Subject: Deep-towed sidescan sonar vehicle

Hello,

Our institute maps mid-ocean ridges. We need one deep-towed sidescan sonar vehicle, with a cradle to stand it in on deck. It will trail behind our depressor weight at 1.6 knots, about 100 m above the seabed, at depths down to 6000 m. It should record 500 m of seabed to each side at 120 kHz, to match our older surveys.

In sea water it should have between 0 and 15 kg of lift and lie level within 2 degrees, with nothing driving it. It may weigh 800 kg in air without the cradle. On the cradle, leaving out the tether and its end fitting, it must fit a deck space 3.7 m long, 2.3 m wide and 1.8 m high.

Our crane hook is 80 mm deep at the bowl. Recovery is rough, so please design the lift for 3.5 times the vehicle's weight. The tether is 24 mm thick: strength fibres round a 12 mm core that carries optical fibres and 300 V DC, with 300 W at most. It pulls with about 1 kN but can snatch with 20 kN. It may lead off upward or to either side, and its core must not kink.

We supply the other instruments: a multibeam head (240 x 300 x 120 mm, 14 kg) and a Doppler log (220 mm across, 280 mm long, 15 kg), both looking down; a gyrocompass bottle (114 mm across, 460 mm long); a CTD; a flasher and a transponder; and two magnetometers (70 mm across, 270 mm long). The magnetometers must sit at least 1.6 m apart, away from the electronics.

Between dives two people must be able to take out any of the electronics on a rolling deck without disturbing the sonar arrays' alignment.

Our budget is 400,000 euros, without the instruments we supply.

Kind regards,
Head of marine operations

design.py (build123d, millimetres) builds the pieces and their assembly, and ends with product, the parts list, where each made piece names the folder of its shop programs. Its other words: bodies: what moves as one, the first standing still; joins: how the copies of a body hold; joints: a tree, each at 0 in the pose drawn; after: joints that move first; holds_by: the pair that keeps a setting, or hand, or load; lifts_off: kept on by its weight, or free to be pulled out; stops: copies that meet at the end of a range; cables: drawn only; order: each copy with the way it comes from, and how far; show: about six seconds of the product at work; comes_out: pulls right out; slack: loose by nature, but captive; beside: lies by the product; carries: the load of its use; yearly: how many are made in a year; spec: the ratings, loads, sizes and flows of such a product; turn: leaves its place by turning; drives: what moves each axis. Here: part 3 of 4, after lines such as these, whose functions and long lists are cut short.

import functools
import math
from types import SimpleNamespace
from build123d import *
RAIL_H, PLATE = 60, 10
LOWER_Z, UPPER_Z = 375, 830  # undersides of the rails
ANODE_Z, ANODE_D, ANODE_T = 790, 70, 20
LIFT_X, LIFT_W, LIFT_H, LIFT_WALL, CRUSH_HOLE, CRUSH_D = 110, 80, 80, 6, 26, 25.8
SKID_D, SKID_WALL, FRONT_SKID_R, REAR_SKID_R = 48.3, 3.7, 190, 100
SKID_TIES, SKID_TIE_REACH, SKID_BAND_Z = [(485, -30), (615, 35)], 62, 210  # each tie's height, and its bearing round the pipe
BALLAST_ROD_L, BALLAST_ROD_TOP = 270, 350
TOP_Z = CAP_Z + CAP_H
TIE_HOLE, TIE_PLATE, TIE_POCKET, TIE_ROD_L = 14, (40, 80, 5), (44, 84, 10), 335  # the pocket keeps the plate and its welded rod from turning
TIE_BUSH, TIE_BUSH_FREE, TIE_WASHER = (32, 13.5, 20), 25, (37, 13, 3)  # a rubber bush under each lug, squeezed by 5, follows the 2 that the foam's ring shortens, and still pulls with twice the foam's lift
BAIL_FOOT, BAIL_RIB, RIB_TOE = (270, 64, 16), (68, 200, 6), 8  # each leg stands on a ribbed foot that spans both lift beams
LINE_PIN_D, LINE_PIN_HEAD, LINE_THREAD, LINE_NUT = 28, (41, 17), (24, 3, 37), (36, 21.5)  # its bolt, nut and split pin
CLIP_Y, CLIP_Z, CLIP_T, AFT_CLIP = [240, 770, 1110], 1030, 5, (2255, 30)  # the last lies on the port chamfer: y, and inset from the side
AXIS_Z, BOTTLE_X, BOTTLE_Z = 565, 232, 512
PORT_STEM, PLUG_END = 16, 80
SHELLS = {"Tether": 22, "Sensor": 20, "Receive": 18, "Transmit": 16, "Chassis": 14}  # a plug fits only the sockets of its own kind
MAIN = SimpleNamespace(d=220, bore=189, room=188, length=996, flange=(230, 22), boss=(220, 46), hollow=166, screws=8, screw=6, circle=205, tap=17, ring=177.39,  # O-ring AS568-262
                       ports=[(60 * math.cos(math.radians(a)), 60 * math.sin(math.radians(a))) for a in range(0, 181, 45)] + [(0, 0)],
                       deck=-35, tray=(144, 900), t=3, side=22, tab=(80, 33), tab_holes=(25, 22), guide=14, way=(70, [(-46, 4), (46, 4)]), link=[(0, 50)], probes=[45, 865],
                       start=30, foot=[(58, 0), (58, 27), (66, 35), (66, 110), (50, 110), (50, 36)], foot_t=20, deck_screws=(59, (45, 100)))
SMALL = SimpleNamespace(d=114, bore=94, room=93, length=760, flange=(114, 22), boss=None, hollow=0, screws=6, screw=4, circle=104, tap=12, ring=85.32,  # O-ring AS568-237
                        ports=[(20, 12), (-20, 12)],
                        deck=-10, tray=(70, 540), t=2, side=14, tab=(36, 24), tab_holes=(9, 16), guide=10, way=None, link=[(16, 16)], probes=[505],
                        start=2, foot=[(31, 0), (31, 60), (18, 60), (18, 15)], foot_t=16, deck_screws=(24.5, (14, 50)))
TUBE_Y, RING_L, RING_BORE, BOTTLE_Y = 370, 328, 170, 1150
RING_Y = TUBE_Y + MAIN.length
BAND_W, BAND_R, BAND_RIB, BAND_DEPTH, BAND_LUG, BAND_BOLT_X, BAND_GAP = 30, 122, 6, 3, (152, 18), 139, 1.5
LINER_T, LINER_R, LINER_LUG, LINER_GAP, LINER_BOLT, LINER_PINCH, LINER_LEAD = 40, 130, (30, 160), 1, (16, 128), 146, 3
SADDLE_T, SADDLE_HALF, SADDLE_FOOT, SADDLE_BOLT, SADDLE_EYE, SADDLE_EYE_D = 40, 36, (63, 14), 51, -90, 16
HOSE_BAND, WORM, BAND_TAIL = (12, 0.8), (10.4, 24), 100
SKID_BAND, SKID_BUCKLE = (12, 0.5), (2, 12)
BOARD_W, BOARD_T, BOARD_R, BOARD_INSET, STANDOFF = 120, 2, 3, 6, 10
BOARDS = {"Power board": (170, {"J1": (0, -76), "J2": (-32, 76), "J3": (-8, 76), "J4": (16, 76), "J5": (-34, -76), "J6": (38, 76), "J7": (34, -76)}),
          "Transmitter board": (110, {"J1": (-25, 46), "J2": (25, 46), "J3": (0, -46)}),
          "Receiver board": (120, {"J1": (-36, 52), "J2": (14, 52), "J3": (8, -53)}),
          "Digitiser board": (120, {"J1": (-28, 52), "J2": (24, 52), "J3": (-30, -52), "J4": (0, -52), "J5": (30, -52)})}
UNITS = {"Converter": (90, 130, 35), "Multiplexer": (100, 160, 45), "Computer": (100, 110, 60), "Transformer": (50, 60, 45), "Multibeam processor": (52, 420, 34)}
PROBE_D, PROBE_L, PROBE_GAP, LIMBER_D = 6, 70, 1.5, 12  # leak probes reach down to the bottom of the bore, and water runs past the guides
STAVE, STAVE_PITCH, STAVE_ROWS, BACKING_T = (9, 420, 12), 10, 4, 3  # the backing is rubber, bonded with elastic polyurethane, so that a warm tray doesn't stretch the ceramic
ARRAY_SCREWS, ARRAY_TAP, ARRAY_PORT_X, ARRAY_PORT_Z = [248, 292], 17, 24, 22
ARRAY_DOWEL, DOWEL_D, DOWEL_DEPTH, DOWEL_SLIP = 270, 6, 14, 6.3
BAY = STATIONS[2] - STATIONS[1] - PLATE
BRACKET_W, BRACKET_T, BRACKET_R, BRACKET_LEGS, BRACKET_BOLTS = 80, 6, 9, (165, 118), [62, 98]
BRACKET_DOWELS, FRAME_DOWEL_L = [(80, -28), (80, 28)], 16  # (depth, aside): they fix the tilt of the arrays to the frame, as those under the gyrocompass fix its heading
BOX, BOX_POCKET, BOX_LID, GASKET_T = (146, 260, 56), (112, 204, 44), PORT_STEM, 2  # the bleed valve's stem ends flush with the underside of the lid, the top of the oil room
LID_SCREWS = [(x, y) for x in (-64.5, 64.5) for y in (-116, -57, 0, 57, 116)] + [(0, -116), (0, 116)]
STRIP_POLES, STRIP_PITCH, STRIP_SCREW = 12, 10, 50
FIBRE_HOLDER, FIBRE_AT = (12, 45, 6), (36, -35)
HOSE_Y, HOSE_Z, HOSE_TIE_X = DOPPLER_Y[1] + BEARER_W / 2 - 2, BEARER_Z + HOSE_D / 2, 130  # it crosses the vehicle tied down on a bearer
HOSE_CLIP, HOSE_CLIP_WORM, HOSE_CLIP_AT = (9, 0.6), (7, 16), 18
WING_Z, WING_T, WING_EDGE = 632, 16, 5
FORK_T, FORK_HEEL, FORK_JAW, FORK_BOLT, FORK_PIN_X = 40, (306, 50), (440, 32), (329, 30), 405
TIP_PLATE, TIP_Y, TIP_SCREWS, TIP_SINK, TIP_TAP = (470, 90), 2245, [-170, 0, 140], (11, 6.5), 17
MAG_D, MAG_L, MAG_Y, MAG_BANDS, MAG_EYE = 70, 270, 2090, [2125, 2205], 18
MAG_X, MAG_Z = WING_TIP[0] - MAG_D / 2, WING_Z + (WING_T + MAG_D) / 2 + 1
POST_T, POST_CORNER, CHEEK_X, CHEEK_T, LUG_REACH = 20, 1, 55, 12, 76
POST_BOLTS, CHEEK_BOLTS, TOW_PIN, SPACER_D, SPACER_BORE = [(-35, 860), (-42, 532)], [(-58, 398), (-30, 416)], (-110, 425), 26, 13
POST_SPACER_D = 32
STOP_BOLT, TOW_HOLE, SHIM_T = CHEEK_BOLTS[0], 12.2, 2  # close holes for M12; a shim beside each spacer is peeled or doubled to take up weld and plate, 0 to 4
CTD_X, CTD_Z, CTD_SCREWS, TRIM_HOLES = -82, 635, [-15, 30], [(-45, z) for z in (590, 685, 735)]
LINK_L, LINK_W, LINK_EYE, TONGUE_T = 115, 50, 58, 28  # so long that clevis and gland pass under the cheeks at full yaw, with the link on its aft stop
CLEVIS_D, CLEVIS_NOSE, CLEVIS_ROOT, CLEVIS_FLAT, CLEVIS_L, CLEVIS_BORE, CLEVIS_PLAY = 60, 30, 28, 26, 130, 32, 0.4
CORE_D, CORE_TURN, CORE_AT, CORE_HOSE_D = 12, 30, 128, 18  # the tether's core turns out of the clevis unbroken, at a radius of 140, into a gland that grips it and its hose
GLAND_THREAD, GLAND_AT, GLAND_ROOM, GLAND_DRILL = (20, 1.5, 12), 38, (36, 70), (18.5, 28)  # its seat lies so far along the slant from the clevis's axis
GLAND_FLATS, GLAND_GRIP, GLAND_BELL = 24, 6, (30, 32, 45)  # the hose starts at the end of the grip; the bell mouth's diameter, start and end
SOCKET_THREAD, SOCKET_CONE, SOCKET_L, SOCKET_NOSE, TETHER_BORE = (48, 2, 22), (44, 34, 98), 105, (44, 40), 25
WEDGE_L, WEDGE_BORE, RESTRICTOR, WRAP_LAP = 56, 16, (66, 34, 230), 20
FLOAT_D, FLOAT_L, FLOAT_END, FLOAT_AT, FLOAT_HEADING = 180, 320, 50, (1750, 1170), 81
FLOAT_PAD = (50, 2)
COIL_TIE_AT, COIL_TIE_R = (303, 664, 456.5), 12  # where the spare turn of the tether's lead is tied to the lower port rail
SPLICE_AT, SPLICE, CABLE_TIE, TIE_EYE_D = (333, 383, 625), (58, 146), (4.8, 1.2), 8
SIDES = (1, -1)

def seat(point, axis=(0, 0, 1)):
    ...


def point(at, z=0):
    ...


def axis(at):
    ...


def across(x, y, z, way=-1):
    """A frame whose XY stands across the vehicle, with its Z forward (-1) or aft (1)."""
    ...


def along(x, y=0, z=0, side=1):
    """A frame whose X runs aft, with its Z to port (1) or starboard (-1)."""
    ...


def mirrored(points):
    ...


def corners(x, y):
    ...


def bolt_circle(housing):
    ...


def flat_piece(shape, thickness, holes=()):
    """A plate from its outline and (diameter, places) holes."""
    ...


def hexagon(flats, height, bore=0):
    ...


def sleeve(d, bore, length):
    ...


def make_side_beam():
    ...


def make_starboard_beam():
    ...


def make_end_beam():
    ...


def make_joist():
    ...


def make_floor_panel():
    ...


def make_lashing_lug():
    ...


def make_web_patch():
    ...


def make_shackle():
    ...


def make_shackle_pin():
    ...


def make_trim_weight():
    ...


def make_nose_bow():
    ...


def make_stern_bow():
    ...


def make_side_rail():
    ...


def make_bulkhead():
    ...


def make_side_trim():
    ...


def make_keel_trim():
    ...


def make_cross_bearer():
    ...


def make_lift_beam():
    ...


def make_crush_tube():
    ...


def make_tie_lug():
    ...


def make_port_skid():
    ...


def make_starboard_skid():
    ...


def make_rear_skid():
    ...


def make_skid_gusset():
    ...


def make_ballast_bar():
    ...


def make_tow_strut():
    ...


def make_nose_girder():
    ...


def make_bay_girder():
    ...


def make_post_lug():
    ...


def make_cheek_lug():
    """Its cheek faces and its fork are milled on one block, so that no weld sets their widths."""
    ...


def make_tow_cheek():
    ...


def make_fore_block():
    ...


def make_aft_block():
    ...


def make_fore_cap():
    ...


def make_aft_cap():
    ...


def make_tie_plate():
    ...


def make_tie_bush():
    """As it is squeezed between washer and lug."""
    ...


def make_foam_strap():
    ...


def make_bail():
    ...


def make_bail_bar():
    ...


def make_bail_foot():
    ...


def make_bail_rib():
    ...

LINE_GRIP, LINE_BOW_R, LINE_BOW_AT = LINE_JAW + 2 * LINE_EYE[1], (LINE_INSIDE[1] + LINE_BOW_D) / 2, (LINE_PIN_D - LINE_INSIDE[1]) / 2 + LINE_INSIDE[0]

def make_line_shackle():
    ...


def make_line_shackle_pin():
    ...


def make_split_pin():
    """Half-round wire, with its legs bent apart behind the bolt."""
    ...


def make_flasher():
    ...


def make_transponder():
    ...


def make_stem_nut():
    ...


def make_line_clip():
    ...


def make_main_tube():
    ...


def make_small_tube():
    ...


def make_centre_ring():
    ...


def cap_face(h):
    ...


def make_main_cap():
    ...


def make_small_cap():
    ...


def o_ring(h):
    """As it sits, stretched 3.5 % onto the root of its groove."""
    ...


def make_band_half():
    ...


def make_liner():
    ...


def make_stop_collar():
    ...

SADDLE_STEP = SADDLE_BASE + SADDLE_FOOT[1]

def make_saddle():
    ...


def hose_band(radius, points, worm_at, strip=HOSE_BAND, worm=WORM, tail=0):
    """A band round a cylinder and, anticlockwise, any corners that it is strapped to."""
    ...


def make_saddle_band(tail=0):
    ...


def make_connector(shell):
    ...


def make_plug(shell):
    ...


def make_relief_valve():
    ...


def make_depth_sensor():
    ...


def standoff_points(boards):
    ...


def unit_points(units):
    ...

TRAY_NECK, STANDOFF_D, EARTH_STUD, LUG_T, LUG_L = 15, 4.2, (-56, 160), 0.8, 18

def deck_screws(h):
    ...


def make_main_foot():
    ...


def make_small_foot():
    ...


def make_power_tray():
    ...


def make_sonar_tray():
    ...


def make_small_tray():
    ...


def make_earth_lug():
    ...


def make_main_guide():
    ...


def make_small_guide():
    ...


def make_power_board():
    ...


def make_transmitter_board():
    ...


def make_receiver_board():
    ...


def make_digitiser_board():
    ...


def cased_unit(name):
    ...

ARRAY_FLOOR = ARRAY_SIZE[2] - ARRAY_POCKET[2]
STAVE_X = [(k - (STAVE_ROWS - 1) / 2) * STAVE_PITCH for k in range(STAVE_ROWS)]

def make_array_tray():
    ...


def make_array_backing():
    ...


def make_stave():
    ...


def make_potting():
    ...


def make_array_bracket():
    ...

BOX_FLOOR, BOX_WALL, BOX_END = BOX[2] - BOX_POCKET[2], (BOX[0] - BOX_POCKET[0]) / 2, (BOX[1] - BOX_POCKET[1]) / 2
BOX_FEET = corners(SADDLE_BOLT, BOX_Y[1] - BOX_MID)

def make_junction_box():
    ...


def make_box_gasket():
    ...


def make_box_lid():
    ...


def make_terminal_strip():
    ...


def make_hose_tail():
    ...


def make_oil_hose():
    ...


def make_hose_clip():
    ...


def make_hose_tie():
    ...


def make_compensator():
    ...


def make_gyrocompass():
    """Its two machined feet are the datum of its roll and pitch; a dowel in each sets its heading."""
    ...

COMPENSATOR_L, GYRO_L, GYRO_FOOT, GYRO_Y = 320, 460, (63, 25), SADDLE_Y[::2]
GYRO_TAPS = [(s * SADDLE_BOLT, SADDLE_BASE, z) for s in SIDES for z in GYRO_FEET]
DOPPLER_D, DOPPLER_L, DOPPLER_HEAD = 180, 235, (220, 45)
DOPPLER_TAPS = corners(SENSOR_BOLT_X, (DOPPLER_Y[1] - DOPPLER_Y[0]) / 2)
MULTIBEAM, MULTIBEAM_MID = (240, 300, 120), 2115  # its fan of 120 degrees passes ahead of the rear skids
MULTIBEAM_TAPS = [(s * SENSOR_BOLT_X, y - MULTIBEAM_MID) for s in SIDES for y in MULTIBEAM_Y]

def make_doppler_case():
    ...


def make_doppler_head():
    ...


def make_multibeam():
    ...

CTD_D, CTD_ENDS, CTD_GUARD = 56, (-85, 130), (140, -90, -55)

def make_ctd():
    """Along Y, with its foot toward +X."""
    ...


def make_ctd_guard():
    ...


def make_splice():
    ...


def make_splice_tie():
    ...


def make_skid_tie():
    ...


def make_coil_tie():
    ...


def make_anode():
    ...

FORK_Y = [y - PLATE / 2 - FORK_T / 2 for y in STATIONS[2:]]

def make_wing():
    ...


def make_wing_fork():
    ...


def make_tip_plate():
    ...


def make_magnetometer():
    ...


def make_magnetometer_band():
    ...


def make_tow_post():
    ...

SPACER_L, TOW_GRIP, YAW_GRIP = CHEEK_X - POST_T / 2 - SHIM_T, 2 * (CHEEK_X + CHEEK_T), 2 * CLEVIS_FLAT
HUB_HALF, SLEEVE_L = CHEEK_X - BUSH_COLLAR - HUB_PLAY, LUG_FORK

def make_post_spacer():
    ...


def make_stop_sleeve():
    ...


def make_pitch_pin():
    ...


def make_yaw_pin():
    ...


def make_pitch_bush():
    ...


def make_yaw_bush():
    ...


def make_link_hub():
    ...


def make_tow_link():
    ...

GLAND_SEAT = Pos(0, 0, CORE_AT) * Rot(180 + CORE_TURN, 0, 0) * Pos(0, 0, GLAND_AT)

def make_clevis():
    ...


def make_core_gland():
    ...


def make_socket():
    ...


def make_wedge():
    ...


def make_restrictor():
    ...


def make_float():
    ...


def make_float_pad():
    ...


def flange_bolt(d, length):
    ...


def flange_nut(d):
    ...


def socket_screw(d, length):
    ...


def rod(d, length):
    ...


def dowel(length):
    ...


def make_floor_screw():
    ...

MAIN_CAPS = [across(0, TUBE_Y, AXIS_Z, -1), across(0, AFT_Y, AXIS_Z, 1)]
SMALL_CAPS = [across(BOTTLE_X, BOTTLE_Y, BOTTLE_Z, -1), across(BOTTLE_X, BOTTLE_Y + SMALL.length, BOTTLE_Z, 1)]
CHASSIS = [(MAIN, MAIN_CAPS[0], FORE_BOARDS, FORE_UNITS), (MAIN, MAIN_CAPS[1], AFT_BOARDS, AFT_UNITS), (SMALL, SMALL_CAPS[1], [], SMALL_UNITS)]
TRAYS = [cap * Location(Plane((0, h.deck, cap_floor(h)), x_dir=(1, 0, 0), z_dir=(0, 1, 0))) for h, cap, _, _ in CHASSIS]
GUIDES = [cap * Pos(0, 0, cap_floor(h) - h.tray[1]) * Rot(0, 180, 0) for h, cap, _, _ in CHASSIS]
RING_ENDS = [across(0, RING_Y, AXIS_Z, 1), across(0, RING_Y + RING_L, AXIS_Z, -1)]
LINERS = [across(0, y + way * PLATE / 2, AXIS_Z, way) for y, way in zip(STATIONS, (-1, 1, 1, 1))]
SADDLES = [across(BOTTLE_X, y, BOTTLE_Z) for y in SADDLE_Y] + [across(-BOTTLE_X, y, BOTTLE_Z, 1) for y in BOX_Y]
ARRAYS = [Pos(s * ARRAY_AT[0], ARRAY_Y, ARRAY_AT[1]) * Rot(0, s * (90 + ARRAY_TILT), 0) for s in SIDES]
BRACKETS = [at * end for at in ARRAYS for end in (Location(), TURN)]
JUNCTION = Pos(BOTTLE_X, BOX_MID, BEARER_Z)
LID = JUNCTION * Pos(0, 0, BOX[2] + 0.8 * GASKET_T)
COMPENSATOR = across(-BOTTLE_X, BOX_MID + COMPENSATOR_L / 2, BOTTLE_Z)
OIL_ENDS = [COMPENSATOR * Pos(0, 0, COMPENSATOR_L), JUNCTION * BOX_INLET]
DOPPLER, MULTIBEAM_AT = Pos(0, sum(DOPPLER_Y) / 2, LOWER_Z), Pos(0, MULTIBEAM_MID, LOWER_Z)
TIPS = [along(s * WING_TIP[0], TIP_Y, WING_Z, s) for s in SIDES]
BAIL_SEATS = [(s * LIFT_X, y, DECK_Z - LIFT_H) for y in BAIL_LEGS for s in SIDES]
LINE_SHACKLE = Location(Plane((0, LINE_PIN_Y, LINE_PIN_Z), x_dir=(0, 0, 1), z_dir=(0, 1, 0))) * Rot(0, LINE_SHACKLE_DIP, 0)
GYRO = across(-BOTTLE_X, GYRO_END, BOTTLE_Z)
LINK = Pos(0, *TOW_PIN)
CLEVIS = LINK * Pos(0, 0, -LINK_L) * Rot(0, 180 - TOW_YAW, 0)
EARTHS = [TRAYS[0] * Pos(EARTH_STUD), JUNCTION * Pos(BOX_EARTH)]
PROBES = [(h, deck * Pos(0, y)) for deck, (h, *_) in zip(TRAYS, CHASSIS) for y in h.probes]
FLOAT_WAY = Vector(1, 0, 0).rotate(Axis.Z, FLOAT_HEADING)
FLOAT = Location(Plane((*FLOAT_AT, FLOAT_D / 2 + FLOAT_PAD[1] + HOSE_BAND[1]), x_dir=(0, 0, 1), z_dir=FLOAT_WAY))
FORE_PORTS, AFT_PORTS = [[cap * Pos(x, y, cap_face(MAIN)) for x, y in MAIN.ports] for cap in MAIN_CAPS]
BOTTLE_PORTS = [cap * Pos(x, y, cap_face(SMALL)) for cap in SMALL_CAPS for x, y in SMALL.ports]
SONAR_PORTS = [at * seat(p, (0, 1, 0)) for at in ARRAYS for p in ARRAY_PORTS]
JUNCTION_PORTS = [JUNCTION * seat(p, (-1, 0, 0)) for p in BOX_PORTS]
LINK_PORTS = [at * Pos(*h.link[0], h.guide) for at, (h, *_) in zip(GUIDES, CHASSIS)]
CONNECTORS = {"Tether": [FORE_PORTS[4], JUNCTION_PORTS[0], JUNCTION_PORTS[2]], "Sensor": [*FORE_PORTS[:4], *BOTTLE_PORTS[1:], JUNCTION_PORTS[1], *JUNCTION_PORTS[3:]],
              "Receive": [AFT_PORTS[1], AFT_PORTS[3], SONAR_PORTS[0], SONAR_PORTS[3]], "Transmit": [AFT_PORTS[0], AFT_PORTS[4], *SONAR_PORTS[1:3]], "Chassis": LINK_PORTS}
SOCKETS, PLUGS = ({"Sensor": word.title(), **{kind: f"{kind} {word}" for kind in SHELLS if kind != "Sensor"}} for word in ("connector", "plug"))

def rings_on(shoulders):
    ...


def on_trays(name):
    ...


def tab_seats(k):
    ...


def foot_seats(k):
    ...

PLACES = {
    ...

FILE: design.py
    "Stop collar": [LINERS[-1] * Pos(0, 0, LINER_T)],
    "Small tube": [across(BOTTLE_X, BOTTLE_Y, BOTTLE_Z, 1)],
    "Small cap": SMALL_CAPS,
    "Small seal": rings_on(SMALL_CAPS),
    "Saddle": SADDLES,
    "Saddle band": SADDLES[:1] + SADDLES[2:],
    "Tailed band": SADDLES[1:2],
    **{names[kind]: places for kind, places in CONNECTORS.items() for names in (SOCKETS, PLUGS)},
    "Relief valve": [FORE_PORTS[5], AFT_PORTS[5], BOTTLE_PORTS[0], LID * Pos(0, 0, BOX_LID)],
    "Depth sensor": [AFT_PORTS[2]],
    "Power tray": TRAYS[:1],
    "Sonar tray": TRAYS[1:2],
    "Small tray": TRAYS[2:],
    "Main foot": [deck * Pos(0, 0, -MAIN.t) for deck in TRAYS[:2]],
    "Small foot": [TRAYS[2] * Pos(0, 0, -SMALL.t)],
    "Main guide": GUIDES[:2],
    "Small guide": GUIDES[2:],
    "Standoff": [deck * Pos(x, y, -h.t) for deck, (h, _, boards, _) in zip(TRAYS, CHASSIS) for x, y in standoff_points(boards)],
    **{name: on_trays(name) for name in [*BOARDS, *UNITS]},
    "Earth washer": EARTHS,
    "Earth lug": [at * Pos(0, 0, LUG_T) for at in EARTHS],
    "Earth nut": [EARTHS[0] * Pos(0, 0, 2 * LUG_T)],
    "Leak probe": [at * Pos(0, 0, PROBE_L + PROBE_GAP - h.room / 2 - h.deck) for h, at in PROBES],
    "Probe nut": [at * face for h, at in PROBES for face in (Location(), seat((0, 0, -h.t), (0, 0, -1)))],
    "Array tray": ARRAYS,
    "Array backing": [at * Pos(0, 0, ARRAY_FLOOR) for at in ARRAYS],
    "Stave": [at * Pos(x, 0, ARRAY_FLOOR + BACKING_T) for at in ARRAYS for x in STAVE_X],
    "Potting": [at * Pos(0, 0, ARRAY_FLOOR + BACKING_T) for at in ARRAYS],
    "Array bracket": BRACKETS,
    "Array dowel": [at * Pos(0, ARRAY_DOWEL, -BRACKET_T) for at in BRACKETS],
    "Frame dowel": [Pos(-BOTTLE_X, y, LOWER_Z) for y in GYRO_Y] + [at * seat((x, BAY / 2 + PLATE, -z), (0, -1, 0)) for at in BRACKETS for z, x in BRACKET_DOWELS],
    "Junction box": [JUNCTION],
    "Box gasket": [JUNCTION * Pos(0, 0, BOX[2])],
    "Box lid": [LID],
    "Terminal strip": [JUNCTION * Pos(0, 0, BOX_FLOOR)],
    "Fibre holder": [JUNCTION * Pos(*FIBRE_AT, BOX_FLOOR)],
    "Hose tail": OIL_ENDS[1:],
    "Compensator": [COMPENSATOR],
    "Oil hose": [Location()],
    "Hose clip": [across(*point(at, HOSE_CLIP_AT)) for at in OIL_ENDS],
    "Hose tie": [along(s * HOSE_TIE_X, HOSE_Y, HOSE_Z) for s in SIDES],
    "Gyrocompass": [GYRO],
    "Doppler case": [DOPPLER],
    "Doppler head": [DOPPLER * Pos(0, 0, -DOPPLER_L)],
    "Multibeam head": [MULTIBEAM_AT],
    "CTD probe": [Pos(CTD_X, 0, CTD_Z)],
    "CTD guard": [across(CTD_X, CTD_GUARD[2], CTD_Z)],
    "Splice": [Pos(SPLICE_AT)],
    "Splice tie": [Pos(SPLICE_AT)],
    "Coil tie": [across(*COIL_TIE_AT)],
    "Wing": [Pos(0, 0, WING_Z) * Rot(0, a, 0) for a in (0, 180)],
    "Wing fork": [across(0, y, WING_Z, -s) for s in SIDES for y in FORK_Y],
    "Tip plate": TIPS,
    "Magnetometer": [across(s * MAG_X, MAG_Y, MAG_Z, 1) for s in SIDES],

    "Magnetometer band": [across(s * MAG_X, y, MAG_Z, -s) for s in SIDES for y in MAG_BANDS],
    "Tow post": [along(-POST_T / 2)],
    "Post shim": [seat((s * POST_T / 2, *p), (s, 0, 0)) for p in POST_BOLTS for s in SIDES],
    "Post spacer": [seat((s * (POST_T / 2 + SHIM_T), *p), (s, 0, 0)) for p in POST_BOLTS for s in SIDES],
    "Stop sleeve": [seat((-SLEEVE_L / 2, *STOP_BOLT), (1, 0, 0))],
    "Pitch pin": [LINK * seat((TOW_GRIP / 2, 0, 0), (1, 0, 0))],
    "Yaw pin": [CLEVIS * seat((0, -CLEVIS_FLAT, 0), (0, -1, 0))],
    "Pin nut": [LINK * seat((-TOW_GRIP / 2, 0, 0), (-1, 0, 0)), CLEVIS * seat((0, CLEVIS_FLAT, 0), (0, 1, 0))],
    "Tow link": [LINK],
    "Link hub": [LINK * seat((-HUB_HALF, 0, 0), (1, 0, 0))],
    "Pitch bush": [LINK * seat((s * HUB_HALF, 0, 0), (s, 0, 0)) for s in SIDES],
    "Yaw bush": [LINK * seat((0, -TONGUE_T / 2, -LINK_L), (0, 1, 0))],
    "Clevis": [CLEVIS],
    "Socket": [CLEVIS * Pos(0, 0, CLEVIS_L)],
    "Core gland": [CLEVIS * GLAND_SEAT],
    "Socket wrap": [CLEVIS * Pos(0, 0, CLEVIS_L - WRAP_LAP)],
    "Wedge": [CLEVIS * Pos(0, 0, CLEVIS_L + SOCKET_CONE[1])],
    "Restrictor": [CLEVIS * Pos(0, 0, CLEVIS_L + SOCKET_L)],
    "Tether float": [FLOAT],
    "Float pad": [FLOAT],
    "Float band": [FLOAT],
}

# Socket screws into tapped holes: thread, length, seats
SCREWS = {
    "Main cap screw": (6, 60, [cap * Pos(x, y, cap_face(MAIN)) for cap in MAIN_CAPS for x, y in bolt_circle(MAIN)]),
    "Small cap screw": (4, 30, [cap * Pos(x, y, cap_face(SMALL)) for cap in SMALL_CAPS for x, y in bolt_circle(SMALL)]),
    "Main tray screw": (6, 16, tab_seats(0) + tab_seats(1)),
    "Small tray screw": (4, 12, tab_seats(2)),
    "Main foot screw": (6, 50, foot_seats(0) + foot_seats(1)),
    "Small foot screw": (4, 25, foot_seats(2)),
    "Deck screw": (4, 10, [deck * Pos(p) for deck, (h, *_) in zip(TRAYS, CHASSIS) for p in deck_screws(h)]),
    "Board screw": (3, 8, [at * Pos(0, 0, STANDOFF + BOARD_T) for at in PLACES["Standoff"]]),
    "Unit screw": (4, 10, [deck * seat((x, y, -h.t), (0, 0, -1)) for deck, (h, _, _, units) in zip(TRAYS, CHASSIS) for x, y in unit_points(units)]),
    "Earth screw": (4, 12, [EARTHS[0] * seat((0, 0, -MAIN.t), (0, 0, -1))]),
    "Bonding screw": (4, 6, [at * Pos(0, 0, 2 * LUG_T) for at in EARTHS[1:]]),
    "Lid screw": (5, 30, [LID * Pos(x, y, BOX_LID) for x, y in LID_SCREWS]),
    "Strip screw": (3, 12, [JUNCTION * Pos(0, s * STRIP_SCREW, BOX_FLOOR + 7) for s in SIDES]),
    "Tip screw": (6, 25, [at * Pos(y, 0, WING_T - TIP_SINK[1]) for at in TIPS for y in TIP_SCREWS]),
}
# Flange bolts: thread, length, grip to the nut (0: into a tapped hole), seats
BOLTS = {
    "Liner bolt": (8, 65, LINER_T + PLATE, [at * Pos(x, y, LINER_T) for at in LINERS for x, y in corners(*LINER_BOLT)]),
    "Pinch bolt": (8, 75, 2 * LINER_LUG[0], [at * seat((LINER_LUG[0], s * LINER_PINCH, LINER_T / 2), (1, 0, 0)) for at in LINERS for s in SIDES]),
    "Band bolt": (10, 50, 2 * BAND_LUG[1], [at * seat((s * BAND_BOLT_X, BAND_LUG[1], 0), (0, 1, 0)) for at in RING_ENDS for s in SIDES]),
    "Saddle bolt": (8, 35, SADDLE_FOOT[1] + PLATE, [at * seat((s * SADDLE_BOLT, SADDLE_STEP, 0), (0, 1, 0)) for at in SADDLES for s in SIDES]),
    "Bracket bolt": (8, 30, BRACKET_T + PLATE, [at * seat((0, BAY / 2 - BRACKET_T, -z), (0, -1, 0)) for at in BRACKETS for z in BRACKET_BOLTS]),
    "Anode bolt": (8, 45, ANODE_T + PLATE, [at * Pos(0, 0, ANODE_T) for at in PLACES["Anode"]]),
    "Fork bolt": (10, 65, FORK_T + PLATE, [seat((x, y - FORK_T / 2, WING_Z + z), (0, -1, 0)) for y in FORK_Y for x, z in corners(*FORK_BOLT)]),
    "Wing bolt": (10, 80, 2 * FORK_JAW[1], [Pos(s * FORK_PIN_X, y, WING_Z + FORK_JAW[1]) for s in SIDES for y in FORK_Y]),
    "Post bolt": (12, 150, TOW_GRIP, [seat((TOW_GRIP / 2, *p), (1, 0, 0)) for p in POST_BOLTS + CHEEK_BOLTS]),
    "Array bolt": (8, 20, 0, [at * seat((0, y, -BRACKET_T), (0, 0, -1)) for at in BRACKETS for y in ARRAY_SCREWS]),
    "Box bolt": (8, 25, 0, [JUNCTION * seat((x, y, -PLATE), (0, 0, -1)) for x, y in BOX_FEET]),
    "Sensor bolt": (8, 25, 0, [at * Pos(x, y, PLATE) for at, taps in ((DOPPLER, DOPPLER_TAPS), (MULTIBEAM_AT, MULTIBEAM_TAPS)) for x, y in taps]),
    "Gyro bolt": (8, 25, 0, [GYRO * seat((x, y - PLATE, z), (0, -1, 0)) for x, y, z in GYRO_TAPS]),
    "CTD bolt": (8, 35, 0, [seat((POST_T / 2, y, CTD_Z), (1, 0, 0)) for y in CTD_SCREWS]),
    "Bail bolt": (16, 120, LIFT_H + BAIL_FOOT[2], [seat(p, (0, 0, -1)) for p in BAIL_SEATS]),
}
NUTS = {name.replace("bolt", "nut"): (d, [at * Pos(0, 0, -grip) * Rot(180, 0, 0) for at in seats]) for name, (d, _, grip, seats) in BOLTS.items() if grip}
NUTS.update({name: (d, PLACES[name]) for name, d in (("Ballast nut", 12), ("Tie nut", 12), ("Pin nut", 16))})
PLACES.update({name: row[-1] for name, row in {**SCREWS, **BOLTS, **NUTS}.items()})


def copies(name, piece):
    return [at * piece for at in PLACES[name]]


def fasteners(name):
    return copies(name, socket_screw(*SCREWS[name][:2]) if name in SCREWS else flange_bolt(*BOLTS[name][:2]) if name in BOLTS else flange_nut(NUTS[name][0]))


if __name__ == "__main__":
    assembly = Compound(children=[
        *copies("Side beam", make_side_beam()),  # Side beam
        *copies("Starboard beam", make_starboard_beam()),  # Starboard beam
        *copies("End beam", make_end_beam()),  # End beam
        *copies("Joist", make_joist()),  # Joist
        *copies("Floor panel", make_floor_panel()),  # Floor panel
        *copies("Floor screw", make_floor_screw()),  # Floor screw
        *copies("Lashing lug", make_lashing_lug()),  # Lashing lug
        *copies("Web patch", make_web_patch()),  # Web patch
        *copies("Shackle", make_shackle()),  # Shackle
        *copies("Shackle pin", make_shackle_pin()),  # Shackle pin
        *copies("Spare weight", make_trim_weight()),  # Spare weight
        *copies("Nose bow", make_nose_bow()),  # Nose bow
        *copies("Stern bow", make_stern_bow()),  # Stern bow
        *copies("Side rail", make_side_rail()),  # Side rail
        *copies("Bulkhead", make_bulkhead()),  # Bulkhead
        *copies("Side trim", make_side_trim()),  # Side trim
        *copies("Keel trim", make_keel_trim()),  # Keel trim
        *copies("Cross bearer", make_cross_bearer()),  # Cross bearer
        *copies("Lift beam", make_lift_beam()),  # Lift beam
        *copies("Crush tube", make_crush_tube()),  # Crush tube
        *copies("Tie lug", make_tie_lug()),  # Tie lug
        *copies("Port skid", make_port_skid()),  # Port skid
        *copies("Starboard skid", make_starboard_skid()),  # Starboard skid
        *copies("Rear skid", make_rear_skid()),  # Rear skid
        *copies("Skid gusset", make_skid_gusset()),  # Skid gusset
        *copies("Skid tie", make_skid_tie()),  # Skid tie
        *copies("Skid band", hose_band(SKID_D / 2, [], 90, SKID_BAND, SKID_BUCKLE)),  # Skid band
        *copies("Ballast bar", make_ballast_bar()),  # Ballast bar
        *copies("Post lug", make_post_lug()),  # Post lug
        *copies("Tow strut", make_tow_strut()),  # Tow strut
        *copies("Nose girder", make_nose_girder()),  # Nose girder
        *copies("Bay girder", make_bay_girder()),  # Bay girder
        *copies("Cheek lug", make_cheek_lug()),  # Cheek lug
        *copies("Tow cheek", make_tow_cheek()),  # Tow cheek
        *copies("Anode", make_anode()),  # Anode
        *copies("Trim weight", make_trim_weight()),  # Trim weight
        *copies("Ballast rod", rod(12, BALLAST_ROD_L)),  # Ballast rod
        *fasteners("Ballast nut"),  # Ballast nut
        *copies("Fore block", make_fore_block()),  # Fore block
        *copies("Aft block", make_aft_block()),  # Aft block
        *copies("Fore cap", make_fore_cap()),  # Fore cap
        *copies("Aft cap", make_aft_cap()),  # Aft cap
        *copies("Tie rod", rod(12, TIE_ROD_L)),  # Tie rod
        *copies("Tie plate", make_tie_plate()),  # Tie plate
        *copies("Tie bush", make_tie_bush()),  # Tie bush
        *copies("Tie washer", sleeve(*TIE_WASHER)),  # Tie washer
        *fasteners("Tie nut"),  # Tie nut
        *copies("Foam strap", make_foam_strap()),  # Foam strap
        *copies("Bail", make_bail()),  # Bail
        *copies("Bail bar", make_bail_bar()),  # Bail bar
        *copies("Bail foot", make_bail_foot()),  # Bail foot
        *copies("Bail rib", make_bail_rib()),  # Bail rib
        *copies("Line shackle", make_line_shackle()),  # Line shackle
        *copies("Line shackle pin", make_line_shackle_pin()),  # Line shackle pin
        *copies("Line shackle nut", hexagon(*LINE_NUT, LINE_THREAD[0])),  # Line shackle nut
        *copies("Split pin", make_split_pin()),  # Split pin
        *copies("Flasher", make_flasher()),  # Flasher
        *copies("Transponder", make_transponder()),  # Transponder
        *copies("Stem nut", make_stem_nut()),  # Stem nut
        *copies("Line clip", make_line_clip()),  # Line clip
        *copies("Main tube", make_main_tube()),  # Main tube
        *copies("Centre ring", make_centre_ring()),  # Centre ring
        *copies("Main cap", make_main_cap()),  # Main cap
        *copies("Main seal", o_ring(MAIN)),  # Main seal
        *copies("Band half", make_band_half()),  # Band half
        *copies("Liner", make_liner()),  # Liner
        *copies("Stop collar", make_stop_collar()),  # Stop collar
        *copies("Small tube", make_small_tube()),  # Small tube
        *copies("Small cap", make_small_cap()),  # Small cap
        *copies("Small seal", o_ring(SMALL)),  # Small seal
        *copies("Saddle", make_saddle()),  # Saddle
        *copies("Saddle band", make_saddle_band()),  # Saddle band
        *copies("Tailed band", make_saddle_band(BAND_TAIL)),  # Tailed band
        *copies("Connector", make_connector(SHELLS["Sensor"])),  # Connector
        *copies("Tether connector", make_connector(SHELLS["Tether"])),  # Tether connector
        *copies("Receive connector", make_connector(SHELLS["Receive"])),  # Receive connector
        *copies("Transmit connector", make_connector(SHELLS["Transmit"])),  # Transmit connector
        *copies("Chassis connector", make_connector(SHELLS["Chassis"])),  # Chassis connector
        *copies("Plug", make_plug(SHELLS["Sensor"])),  # Plug
        *copies("Tether plug", make_plug(SHELLS["Tether"])),  # Tether plug
        *copies("Receive plug", make_plug(SHELLS["Receive"])),  # Receive plug
        *copies("Transmit plug", make_plug(SHELLS["Transmit"])),  # Transmit plug
        *copies("Chassis plug", make_plug(SHELLS["Chassis"])),  # Chassis plug
        *copies("Relief valve", make_relief_valve()),  # Relief valve
        *copies("Depth sensor", make_depth_sensor()),  # Depth sensor
        *copies("Power tray", make_power_tray()),  # Power tray
        *copies("Sonar tray", make_sonar_tray()),  # Sonar tray
        *copies("Small tray", make_small_tray()),  # Small tray
        *copies("Main foot", make_main_foot()),  # Main foot
        *copies("Small foot", make_small_foot()),  # Small foot
        *copies("Main guide", make_main_guide()),  # Main guide
        *copies("Small guide", make_small_guide()),  # Small guide
        *copies("Standoff", sleeve(STANDOFF_D, 3, STANDOFF)),  # Standoff
        *copies("Power board", make_power_board()),  # Power board
        *copies("Transmitter board", make_transmitter_board()),  # Transmitter board
        *copies("Receiver board", make_receiver_board()),  # Receiver board
        *copies("Digitiser board", make_digitiser_board()),  # Digitiser board
        *copies("Converter", cased_unit("Converter")),  # Converter
        *copies("Multiplexer", cased_unit("Multiplexer")),  # Multiplexer
        *copies("Computer", cased_unit("Computer")),  # Computer
        *copies("Transformer", cased_unit("Transformer")),  # Transformer
        *copies("Multibeam processor", cased_unit("Multibeam processor")),  # Multibeam processor
        *copies("Earth washer", sleeve(8, 4.3, LUG_T)),  # Earth washer
        *copies("Earth lug", make_earth_lug()),  # Earth lug
        *copies("Earth nut", hexagon(7, 3.2, 4)),  # Earth nut
        *copies("Leak probe", rod(PROBE_D, PROBE_L)),  # Leak probe
        *copies("Probe nut", hexagon(10, 5.2, PROBE_D)),  # Probe nut
        *copies("Array tray", make_array_tray()),  # Array tray
        *copies("Array backing", make_array_backing()),  # Array backing
        *copies("Stave", make_stave()),  # Stave
        *copies("Potting", make_potting()),  # Potting
        *copies("Array bracket", make_array_bracket()),  # Array bracket
        *copies("Array dowel", dowel(BRACKET_T + DOWEL_DEPTH)),  # Array dowel
        *copies("Frame dowel", dowel(FRAME_DOWEL_L)),  # Frame dowel
        *copies("Junction box", make_junction_box()),  # Junction box
        *copies("Box gasket", make_box_gasket()),  # Box gasket
        *copies("Box lid", make_box_lid()),  # Box lid
        *copies("Terminal strip", make_terminal_strip()),  # Terminal strip
        *copies("Fibre holder", flat_piece(RectangleRounded(*FIBRE_HOLDER[:2], 2), FIBRE_HOLDER[2])),  # Fibre holder
        *copies("Hose tail", make_hose_tail()),  # Hose tail
        *copies("Compensator", make_compensator()),  # Compensator
        *copies("Oil hose", make_oil_hose()),  # Oil hose
        *copies("Hose clip", make_hose_clip()),  # Hose clip
        *copies("Hose tie", make_hose_tie()),  # Hose tie
        *copies("Gyrocompass", make_gyrocompass()),  # Gyrocompass
        *copies("Doppler case", make_doppler_case()),  # Doppler case
        *copies("Doppler head", make_doppler_head()),  # Doppler head
        *copies("Multibeam head", make_multibeam()),  # Multibeam head
        *copies("CTD probe", make_ctd()),  # CTD probe
        *copies("CTD guard", make_ctd_guard()),  # CTD guard
        *copies("Splice", make_splice()),  # Splice
        *copies("Splice tie", make_splice_tie()),  # Splice tie
        *copies("Coil tie", make_coil_tie()),  # Coil tie
        *copies("Wing", make_wing()),  # Wing
        *copies("Wing fork", make_wing_fork()),  # Wing fork
        *copies("Tip plate", make_tip_plate()),  # Tip plate
        *copies("Magnetometer", make_magnetometer()),  # Magnetometer
        *copies("Magnetometer band", make_magnetometer_band()),  # Magnetometer band
        *copies("Tow post", make_tow_post()),  # Tow post
        *copies("Post spacer", make_post_spacer()),  # Post spacer
        *copies("Post shim", sleeve(POST_SPACER_D, SPACER_BORE, SHIM_T)),  # Post shim
        *copies("Stop sleeve", make_stop_sleeve()),  # Stop sleeve
        *copies("Pitch pin", make_pitch_pin()),  # Pitch pin
        *copies("Yaw pin", make_yaw_pin()),  # Yaw pin
        *fasteners("Pin nut"),  # Pin nut
        *copies("Tow link", make_tow_link()),  # Tow link
        *copies("Link hub", make_link_hub()),  # Link hub
        *copies("Pitch bush", make_pitch_bush()),  # Pitch bush
        *copies("Yaw bush", make_yaw_bush()),  # Yaw bush
        *copies("Clevis", make_clevis()),  # Clevis
        *copies("Core gland", make_core_gland()),  # Core gland
        *copies("Socket", make_socket()),  # Socket
        *copies("Socket wrap", sleeve(RESTRICTOR[0], CLEVIS_D, WRAP_LAP + SOCKET_L)),  # Socket wrap
        *copies("Wedge", make_wedge()),  # Wedge
        *copies("Restrictor", make_restrictor()),  # Restrictor
        *copies("Tether float", make_float()),  # Tether float
        *copies("Float pad", make_float_pad()),  # Float pad
        *copies("Float band", hose_band(FLOAT_D / 2 + FLOAT_PAD[1], [], 50)),  # Float band
        *fasteners("Main cap screw"),  # Main cap screw
        *fasteners("Small cap screw"),  # Small cap screw
        *fasteners("Main tray screw"),  # Main tray screw
        *fasteners("Small tray screw"),  # Small tray screw
        *fasteners("Main foot screw"),  # Main foot screw
        *fasteners("Small foot screw"),  # Small foot screw
        *fasteners("Deck screw"),  # Deck screw
        *fasteners("Board screw"),  # Board screw
        *fasteners("Unit screw"),  # Unit screw
        *fasteners("Earth screw"),  # Earth screw
        *fasteners("Bonding screw"),  # Bonding screw
        *fasteners("Lid screw"),  # Lid screw
        *fasteners("Strip screw"),  # Strip screw
        *fasteners("Tip screw"),  # Tip screw
        *fasteners("Liner bolt"),  # Liner bolt
        *fasteners("Pinch bolt"),  # Pinch bolt
        *fasteners("Band bolt"),  # Band bolt
        *fasteners("Saddle bolt"),  # Saddle bolt
        *fasteners("Bracket bolt"),  # Bracket bolt
        *fasteners("Anode bolt"),  # Anode bolt
        *fasteners("Fork bolt"),  # Fork bolt
        *fasteners("Wing bolt"),  # Wing bolt
        *fasteners("Post bolt"),  # Post bolt
        *fasteners("Array bolt"),  # Array bolt
        *fasteners("Box bolt"),  # Box bolt
        *fasteners("Sensor bolt"),  # Sensor bolt
        *fasteners("Gyro bolt"),  # Gyro bolt
        *fasteners("CTD bolt"),  # CTD bolt
        *fasteners("Bail bolt"),  # Bail bolt
        *fasteners("Liner nut"),  # Liner nut
        *fasteners("Pinch nut"),  # Pinch nut
        *fasteners("Band nut"),  # Band nut
        *fasteners("Saddle nut"),  # Saddle nut
        *fasteners("Bracket nut"),  # Bracket nut
        *fasteners("Anode nut"),  # Anode nut
        *fasteners("Fork nut"),  # Fork nut
        *fasteners("Wing nut"),  # Wing nut
        *fasteners("Post nut"),  # Post nut
        *fasteners("Bail nut"),  # Bail nut
    ])


# ---------------------------------------------------------------- cables

def lead(at, z, way=1):
    """A cable's end on the axis of a fitting: the point, and the way in which the cable leaves it."""
    return point(at, z), axis(at) * way


def cable(d, finish, start, points, end, bodies=()):
    """From one end through the points to the other; bodies names what carries the first of them, and its last name holds for the rest."""
    run = [start[0], *map(Vector, points), end[0]]
    ways = [start[1], *((b - a).normalized() + (c - b).normalized() for a, b, c in zip(run, run[1:], run[2:])), -end[1]]
    owners = [*bodies, *[bodies[-1] if bodies else "vehicle"] * len(run)]
    return {"d": d, "finish": finish, "through": [[body, [round(v, 1) for v in p], [round(v, 3) for v in w.normalized()]] for body, p, w in zip(owners, run, ways)]}


def plugged(port):
    return lead(port, PLUG_END)


def gland(name, length, k=0):
    return lead(PLACES[name][k], length + 30)


def header(name, ref, k=0):
    return lead(PLACES[name][k] * Pos(*BOARDS[name][1][ref]), BOARD_T + 1)


def terminal(name, x, end, k=0):
    """On a cased unit's lid, at the end toward (-1) or away from (1) the cap."""
    return lead(PLACES[name][k] * Pos(x, end * (UNITS[name][1] / 2 - 10)), UNITS[name][2])


def tail(port):
    return lead(port, -PORT_STEM, -1)


def wire(d, finish, start, end, height, via=()):
    """A lead inside a housing: it rises from each end to that height, and runs level between them."""
    def clear(a, b):
        if a[1].Z < 0.5:
            return [a[0] + a[1] * 55]
        span = b.Y - a[0].Y
        reach = math.copysign(min(height - a[0].Z, 0.35 * abs(span)), span)
        return [Vector(a[0].X, a[0].Y + k * reach, height) for k in ((1, 1.5) if abs(span) > 4 * abs(reach) else (1,))]
    via = [*map(Vector, via)]
    return cable(d, finish, start, [*clear(start, via[0] if via else end[0]), *via, *clear(end, via[-1] if via else start[0])[::-1]], end)


def inside(at, points):
    return [(at * Pos(p)).position for p in points]


def fibre_end(way):
    return lead(PLACES["Fibre holder"][0] * seat((0, way * FIBRE_HOLDER[1] / 2, FIBRE_HOLDER[2] / 2), (0, way, 0)), 0)


def probe(k):
    return lead(PLACES["Leak probe"][k], 0)


def strip_end(k):
    return lead(JUNCTION * seat((-9.5, (2 * k - 4.5) * STRIP_PITCH, BOX_FLOOR + 4), (-1, 0, 0)), 0)


def earth_lug(k):
    return lead(PLACES["Earth lug"][k] * seat((0, -LUG_L, 2.4), (0, -1, 0)), 0)


YELLOW, BLACK, GREY, BLUE, RED, EARTH_COLOUR = "#c9c27c rubber", "black rubber", "#b9b5aa rubber", "#2f7fd0 plastic", "red plastic", "green yellow plastic"
WING_RUN = [(945, 2445, 655), (870, 2459, 636), (660, 2505, 636), (450, 2553, 636), (375, 2578, 625), (300, 2612, 575), (262, 2590, 530), (256, 2500, 522), (254, 2300, 522)]
ARRAY_RUNS = [[(262, 2015, 290), (250, 2052, 395), (235, 2150, 445), (225, 2548, 470), (200, 2800, 500), (135, 2890, 540)],
              [(280, 2030, 245), (275, 2068, 385), (268, 2160, 432), (265, 2548, 450), (230, 2830, 520), (125, 2915, 590)]]
COIL = [(245 + 82 * math.sin(a), 590 - 105 * math.cos(a), 470 - 4.5 * k) for k in range(1, 11) for a in [k * math.pi / 4]]
TETHER_RUN = [(600, -62, 40), (750, -12, 19), (926, 34, 19), (1100, 120, 19), (1260, 270, 19), (1434, 470, 19), (1578, 670, 19), (1665, 850, 50)]
TETHER_TAIL = [(1790, 1540, 45), (1800, 1770, 19), (1835, 1990, 19)]
TETHER_END = (Vector(1870, 2200, 19), Vector(-0.15, -1, 0))
LEAD_RUN = inside(PLACES["Skid tie"][0], [(SKID_TIE_REACH, 0, 0)]) + inside(PLACES["Skid tie"][1], [(SKID_TIE_REACH, 0, 0)])
BREAKOUT = (LEAD_RUN[1], (LEAD_RUN[0] - LEAD_RUN[1]).normalized())
LINE_CROWN, LINE_THROAT = LINE_SHACKLE * Pos(0, 0, -LINE_BOW_AT - LINE_BOW_R), 65
CORE_OUT = PLACES["Core gland"][0]
CORE_BEND = CORE_AT + GLAND_AT
SERVICE_COIL = [(30 * math.sin(a), RING_Y + 28 + 8.5 * k, AXIS_Z + 20 + 30 * math.cos(a)) for k in range(1, 32) for a in [k * math.pi / 2]]
SMALL_COIL = [(BOTTLE_X + 32 * math.cos(a), BOTTLE_Y + 42 + 1.5 * k, BOTTLE_Z + 32 * math.sin(a)) for k in range(3, 22) for a in [k * math.pi / 2]]
TETHER_START, RESTRICTOR_END = CLEVIS_L + SOCKET_L, CLEVIS_L + SOCKET_L + RESTRICTOR[2]


def woven(run, phase):
    """A rope that crosses to and fro over the tether."""
    run = [*map(Vector, run)]
    points = []
    for k, (a, b) in enumerate(zip(run, run[1:])):
        aside = (b - a).normalized().cross(Vector(0, 0, 1))
        points += [a + aside * (22 * phase * (-1) ** k), (a + b) / 2 + Vector(0, 0, 20 + 4 * phase)]
    return points


def past_float(side):
    aside = FLOAT_WAY.cross(Vector(0, 0, 1)) * side
    return [point(FLOAT, z) + aside * r + Vector(0, 0, up) for z, r, up in ((-210, 28, 0), (-110, 72, 15), (0, 98, 20), (110, 72, 15), (210, 28, 0))]


# Rails. The tether brings 300 V DC, 0.4 A, and earth, through the deck's 2 A fuse and contactor, which the emergency stop and the insulation monitor open.
#   Its core runs unbroken to the moulded splice. Earth goes to the junction box, which is bolted to the frame, and to the power tray, which is screwed to the housing
#   48 V, 6 A: Converter to Power board J1; fused J2 to both Transmitter boards (0.5 A mean, 4 to 5 A in a ping)
#   24 V, 3 A: Power board J4 to Multiplexer and Computer
#   24 V, 3 A, from its own converter: J7 to gyrocompass, multibeam processor and junction box (CTD, magnetometer), J5 switched and filtered to the Doppler log
#   12 V, 1 A: Power board J3 to the Receiver boards and the Digitiser board, which also feeds the depth sensor
#   All that passes between the two chassis takes one coiled service lead, 1.6 m long and plugged into each guide: either chassis draws right out, and is unplugged at the mouth
#   The multibeam processor's supply and data take a coiled lead of 1 m from the small housing's fore cap to a plug in its guide, likewise
# Signals. Digitiser J2 gates the transmitters, and holds them off in air; each transmitter's J3 drives its Transformer and array;
#   the bridge's 21.6 V rms become 76 V on a stave of 47 to 71 ohm: 80 to 120 W, and 3.7 to 5.5 A in the bridge. The carrier stops between pings;
#   the arrays' receive rows reach Receiver J3 in screened pairs, and Receiver J2 the Digitiser, whose gain ramp comes back on the same lead; Digitiser J1, the leak alarm and the sensors' serial lines
#   end at the Computer, which passes the digitiser's ping sync on to the Doppler log and the multibeam. Its Ethernet goes through the Multiplexer to the tether's fibres,
#   which are fusion-spliced in the junction box. Flasher and transponder run on their own cells.
CABLES = [
    cable(24, "#e2bf2c rubber", lead(CLEVIS, TETHER_START), [point(CLEVIS, RESTRICTOR_END - 100), point(CLEVIS, RESTRICTOR_END + 20), *TETHER_RUN, point(FLOAT, -190), point(FLOAT), point(FLOAT, 190), *TETHER_TAIL], TETHER_END, ["termination"] * 3 + ["cradle"]),
    cable(CORE_D, BLACK, lead(CLEVIS, TETHER_START, -1), [], lead(CLEVIS, CORE_BEND), ["termination"]),  # its core, through the wedge
    cable(CORE_D, BLACK, lead(CLEVIS, CORE_BEND, -1), [], lead(CORE_OUT, 0, -1), ["termination"]),  # and on, round its bend into the gland
    cable(36, BLACK, (Vector(TETHER_RUN[-2]), Vector(0.5, 0.85, 0)), TETHER_RUN[-1:], lead(FLOAT, -FLOAT_L / 2 - 20, -1), ["cradle"]),  # chafing tape
    cable(14, BLUE, lead(LINE_CROWN, -LINE_THROAT), inside(LINE_CROWN, [(21, 0, -8), (15, 0, 15), (-15, 0, 15), (-21, 0, -8)]), lead(LINE_CROWN, -LINE_THROAT), ["line shackle"]),  # the recovery line's spliced eye
    cable(14, BLUE, lead(LINE_CROWN, -LINE_THROAT, -1),  # recovery line
          [(0, 1195, 1332), *[(0, y, TOP_Z + CLIP_T + 7) for y in CLIP_Y[::-1]], (0, 85, 1313), (0, 26, 1272), (0, -9, 1205), (0, -CLIP_T - 7, CLIP_Z), (30, -45, 935), (33, -68, 850),
           (38, -75, 660), (80, -125, 520), (100, -160, 400), (140, -150, 295), (250, -135, 240), (420, -125, 155), *woven(TETHER_RUN, 1), *past_float(1), *woven(TETHER_TAIL, 1)],
          (TETHER_END[0] + Vector(22, 0, 0), TETHER_END[1]), ["line shackle"] + ["vehicle"] * 13 + ["termination"] * 3 + ["cradle"]),
    cable(12, BLUE, (Vector(TETHER_RUN[0]) + Vector(0, 22, 0), Vector(1, 0.3, 0)), [*woven(TETHER_RUN, -1)[1:], *past_float(-1), *woven(TETHER_TAIL, -1)], (TETHER_END[0] - Vector(22, 0, 0), TETHER_END[1]), ["cradle"]),

    cable(CORE_HOSE_D, BLACK, lead(CORE_OUT, GLAND_GRIP),
          [point(CORE_OUT, 2 * GLAND_BELL[2]), (-90, 14, 333), (-178, 20, 308), (-214, -22, 244), (-176, -82, 192), (-90, -132, 192), (-18, -164, 255), (45, -160, 340), (125, -100, 410), (200, -20, 432), (252, 50, 440), LEAD_RUN[0]], BREAKOUT,
          ["termination"] * 2 + ["vehicle"]),  # the core in its hose; the loop is the slack for the tow joint
    cable(16, YELLOW, (BREAKOUT[0], -BREAKOUT[1]), [(266, 108, 730), (290, 175, 800), (315, 300, 805), (333, 375, 760)], lead(PLACES["Splice"][0], SPLICE[1] / 2 - 4)),
    cable(16, YELLOW, lead(PLACES["Splice"][0], 4 - SPLICE[1] / 2, -1), [(292, 392, 490), (275, 445, 462), *COIL, (200, 705, 440), (62, 696, 427), (20, 762, 415)], plugged(JUNCTION_PORTS[0])),
    cable(16, YELLOW, plugged(JUNCTION_PORTS[1]), [(-5, 790, 411), (40, 640, 420), (175, 490, 440), (190, 417, 450), (190, 290, 480), (150, 165, 560), (70, 135, 630)], plugged(FORE_PORTS[2])),
    cable(16, YELLOW, plugged(JUNCTION_PORTS[2]), [(-30, 810, 411), (-70, 640, 415), (-175, 490, 435), (-190, 417, 440), (-190, 280, 460), (-150, 180, 510), (-95, 172, 552)], plugged(FORE_PORTS[4])),
    cable(10, BLACK, plugged(JUNCTION_PORTS[3]), [(-55, 830, 411), (-120, 650, 440), (-235, 480, 530), (-240, 417, 545), (-215, 290, 610), (-130, 225, 650)], lead(Pos(CTD_X, 0, CTD_Z) * across(0, 0, 0, 1), CTD_ENDS[1] + 30)),
    cable(12, BLACK, plugged(JUNCTION_PORTS[4]), [(0, 1000, 411), (-120, 1075, 420), (-205, 1147, 430), (-150, 1290, 420), (-140, 1560, 420), (-145, 1830, 425), (-215, 1945, 470), *mirrored(WING_RUN[::-1])], gland("Magnetometer", MAG_L, 1)),
    cable(12, BLACK, gland("Magnetometer", MAG_L), WING_RUN, plugged(BOTTLE_PORTS[3])),
    cable(14, BLACK, lead(MULTIBEAM_AT * seat((0, 0, -50), (1, 0, 0)), MULTIBEAM[0] / 2 + 25), [(190, 2140, 345), (200, 2168, 410), (203, 2150, 485), (210, 2085, 522)], plugged(BOTTLE_PORTS[2])),
    cable(16, GREY, lead(DOPPLER * seat((0, 0, -60), (0, 1, 0)), DOPPLER_D / 2 + 25), [(60, 740, 318), (200, 705, 335), (300, 605, 338), (322, 490, 322), (290, 390, 298), (195, 322, 328), (115, 252, 388), (102, 186, 458), (84, 168, 532)], plugged(FORE_PORTS[0])),
    cable(14, YELLOW, plugged(BOTTLE_PORTS[1]), [(215, 900, 515), (225, 620, 525), (245, 417, 550), (215, 285, 575), (150, 190, 605), (80, 175, 610)], plugged(FORE_PORTS[1])),
    cable(14, BLACK, gland("Gyrocompass", GYRO_L), [(-215, 1240, 485), (-185, 1147, 460), (-145, 1030, 440), (-145, 720, 440), (-215, 417, 490), (-190, 270, 540), (-130, 190, 585), (-75, 185, 598)], plugged(FORE_PORTS[3])),
    *[cable(14, BLACK, plugged(SONAR_PORTS[a]), run, plugged(AFT_PORTS[b])) for a, b, run in ((1, 4, ARRAY_RUNS[0]), (0, 3, ARRAY_RUNS[1]), (2, 0, mirrored(ARRAY_RUNS[0])), (3, 1, mirrored(ARRAY_RUNS[1])))],
    *[cable(3, RED, tail(port), [], strip_end(k)) for k, port in enumerate(JUNCTION_PORTS)],
    cable(1, BLUE, tail(JUNCTION_PORTS[0]), inside(JUNCTION, [(-10, -84, 22), (26, -80, 17)]), fibre_end(-1)),  # fibres
    cable(1, BLUE, fibre_end(1), inside(JUNCTION, [(34, 12, 23), (12, 26, 36), (-14, 16, 38), (-36, 3, 29)]), tail(JUNCTION_PORTS[2])),
    wire(5, RED, tail(FORE_PORTS[4]), terminal("Converter", -25, -1), 590),
    cable(3, EARTH_COLOUR, tail(FORE_PORTS[4]), [point(FORE_PORTS[4], -70)], earth_lug(0)),
    cable(3, EARTH_COLOUR, lead(JUNCTION * seat((9.5, 1.5 * STRIP_PITCH, BOX_FLOOR + 4), (1, 0, 0)), 0), [], earth_lug(1)),
    wire(3, BLUE, tail(FORE_PORTS[4]), terminal("Multiplexer", -35, -1), 605),  # fibres
    wire(5, RED, terminal("Converter", 0, 1), header("Power board", "J1"), 585),
    wire(4, RED, tail(FORE_PORTS[0]), header("Power board", "J5"), 595),
    *[wire(4, RED, tail(port), header("Power board", "J7"), 600) for port in FORE_PORTS[1:4]],
    *[wire(4, GREY, tail(port), terminal("Computer", 12 * k - 18, -1), 625) for k, port in enumerate(FORE_PORTS[:4])],
    wire(4, RED, header("Power board", "J4"), terminal("Multiplexer", 16, -1), 595),
    wire(4, RED, header("Power board", "J4"), terminal("Computer", 30, -1), 610),
    wire(5, BLUE, terminal("Multiplexer", 0, 1), terminal("Computer", -32, -1), 612),
    wire(2, GREY, probe(0), header("Power board", "J6"), 592),
    wire(2, GREY, probe(1), header("Power board", "J6"), 603),
    wire(3, GREY, header("Power board", "J6"), terminal("Computer", 40, -1), 606),
    wire(5, BLUE, terminal("Computer", 0, 1), tail(LINK_PORTS[0]), 612),
    *[wire(d, finish, header("Power board", ref), tail(LINK_PORTS[0]), 618) for d, finish, ref in ((5, RED, "J2"), (4, RED, "J3"), (2, GREY, "J6"))],
    cable(9, BLACK, plugged(LINK_PORTS[0]), SERVICE_COIL, plugged(LINK_PORTS[1])),
    *[wire(5, RED, tail(LINK_PORTS[1]), header("Transmitter board", "J1", k), 610) for k in range(2)],
    *[wire(4, RED, tail(LINK_PORTS[1]), header(name, "J1", k), 618) for name, k in (("Receiver board", 0), ("Receiver board", 1), ("Digitiser board", 0))],
    *[wire(2, GREY, tail(LINK_PORTS[1]), probe(k), height) for k, height in ((2, 630), (3, 580))],
    *[wire(3, GREY, header("Digitiser board", "J2"), header("Transmitter board", "J2", k), 590) for k in range(2)],
    *[wire(4, GREY, header("Receiver board", "J2", k), header("Digitiser board", ref), 578) for k, ref in enumerate(("J3", "J5"))],
    *[wire(5, RED, header("Transmitter board", "J3", k), terminal("Transformer", 0, 1, k), 598) for k in range(2)],
    *[wire(5, RED, terminal("Transformer", 0, -1, k), tail(AFT_PORTS[port]), 598) for k, port in enumerate((4, 0))],
    *[wire(5, GREY, tail(AFT_PORTS[port]), header("Receiver board", "J3", k), 612) for k, port in enumerate((3, 1))],
    wire(3, GREY, tail(AFT_PORTS[2]), header("Digitiser board", "J4"), 625),
    *[wire(3, GREY, tail(port), terminal("Multibeam processor", x, -1), 546) for port, x in zip(BOTTLE_PORTS[2:], (10, -10))],
    cable(5, BLACK, tail(BOTTLE_PORTS[1]), [point(BOTTLE_PORTS[1], -50), (BOTTLE_X - 26, BOTTLE_Y + 43, BOTTLE_Z - 8), *SMALL_COIL], plugged(LINK_PORTS[2])),
    cable(3, RED, tail(LINK_PORTS[2]), inside(TRAYS[2], [(-14, 508, 34), (-7, 482, 45)]), terminal("Multibeam processor", 0, 1)),
    wire(2, GREY, probe(4), terminal("Multibeam processor", 14, 1), 548),
]


# ---------------------------------------------------------------- product

def named(name, first=0, last=None, step=1):
    return [f"{name}-{k + 1}" for k in range(len(PLACES[name]))][first:last:step]


def listed(names):
    return named(names) if isinstance(names, str) and names in PLACES else [names] if isinstance(names, str) else names


def put(names, way=(0, 0, 1), travel=100):
    return {"put": listed(names), "from": list(way), "travel": travel}


def along_path(names, *moves, **more):
    return {"put": listed(names), "path": [[round(v, 2) + 0 for v in move] for move in moves], **more}


def from_side(name, travel, first=0, last=None, local=(0, 0, 1)):
    """Copies that are passed in between the rails from the nearer side, and then go home along an axis of their own."""
    steps = {}
    for copy, at in zip(named(name, first, last), PLACES[name][first:last]):
        way = ((at * Pos(local)).position - at.position) * travel
        clear = at.position + way
        side, level = math.copysign(1, clear.X), min(max(clear.Z, LOWER_Z + RAIL_H + 30), UPPER_Z - 30)
        moves = [way, (side * max(0, 210 - abs(clear.X)), 0, 0), (0, 0, level - clear.Z), (side * 300, 0, 0)]
        steps.setdefault(tuple(tuple(round(v, 2) for v in move) for move in moves if Vector(move).length > 1), []).append(copy)
    return [along_path(names, *moves) for moves, names in steps.items()]


def each(name, travel, first=0, last=None, local=(0, 0, 1)):
    """Steps that bring copies in along an axis of their own; those that come the same way share a step."""
    ways = {}
    for copy, at in zip(named(name, first, last), PLACES[name][first:last]):
        ways.setdefault(tuple(round(v, 4) + 0 for v in (at * Pos(local)).position - at.position), []).append(copy)
    return [put(names, way, travel) for way, names in ways.items()]


def fasten(name, first=0, last=None, bring=each):
    length = (SCREWS.get(name) or BOLTS[name])[1]
    nut = name.replace("bolt", "nut")
    return bring(name, length + 2, first, last) + (bring(nut, 20, first, last) if nut in NUTS else [])


def in_place(names, how):
    return [{"put": [name], "in_place": how} for name in names]


def group(name, steps, way, travel):
    return [{"group": name, "steps": steps}, put("@" + name, way, travel)]


def on_ports(names, ports):
    """Steps that bring in the connectors, or the plugs, of those ports."""
    return [put(copy, axis(at), 20) for name in names.values() for copy, at in zip(named(name), PLACES[name]) if any(at is port for port in ports)]


def seals(name, first, last):
    return each(name, 40, first, last, (0, 0, -1))


PORT, STARBOARD, FORE, AFT, ABOVE, BELOW = (1, 0, 0), (-1, 0, 0), (0, -1, 0), (0, 1, 0), (0, 0, 1), (0, 0, -1)

CRADLE_STEPS = [
    put("Side beam-1"), put("Joist", STARBOARD, 50), put("Starboard beam", STARBOARD), *each("End beam", 100), *each("Lashing lug", 100, local=(1, 0, 0)), put("Web patch", PORT),
    put("Floor panel", ABOVE, 200), put("Floor screw", ABOVE, 30), put(named("Shackle", 0, 2), PORT), put(named("Shackle", 2), STARBOARD),
    *[along_path(named("Shackle pin", k, k + 2), (0, 60, 0), (s * 100, 0, 0)) for k, s in ((0, 1), (2, -1))], put("Spare weight", ABOVE, 150),
]
FRAME_STEPS = [
    put("Bulkhead"), put(named("Side rail", 0, 2), PORT), put(named("Side rail", 2), STARBOARD), put("Nose bow", FORE), put("Stern bow", AFT), put("Tow strut", BELOW), put("Nose girder", ABOVE, 200), put("Bay girder", ABOVE, 200), put("Lift beam"), put("Tie lug"),
    put("Cross bearer", BELOW, 60), *each("Skid gusset", 20, local=(-1, 0, 0)), put(["Port skid-1", "Starboard skid-1", *named("Rear skid")], BELOW, 900), put("Ballast bar", PORT, 750), put("Post lug", FORE), put("Cheek lug", FORE),
]
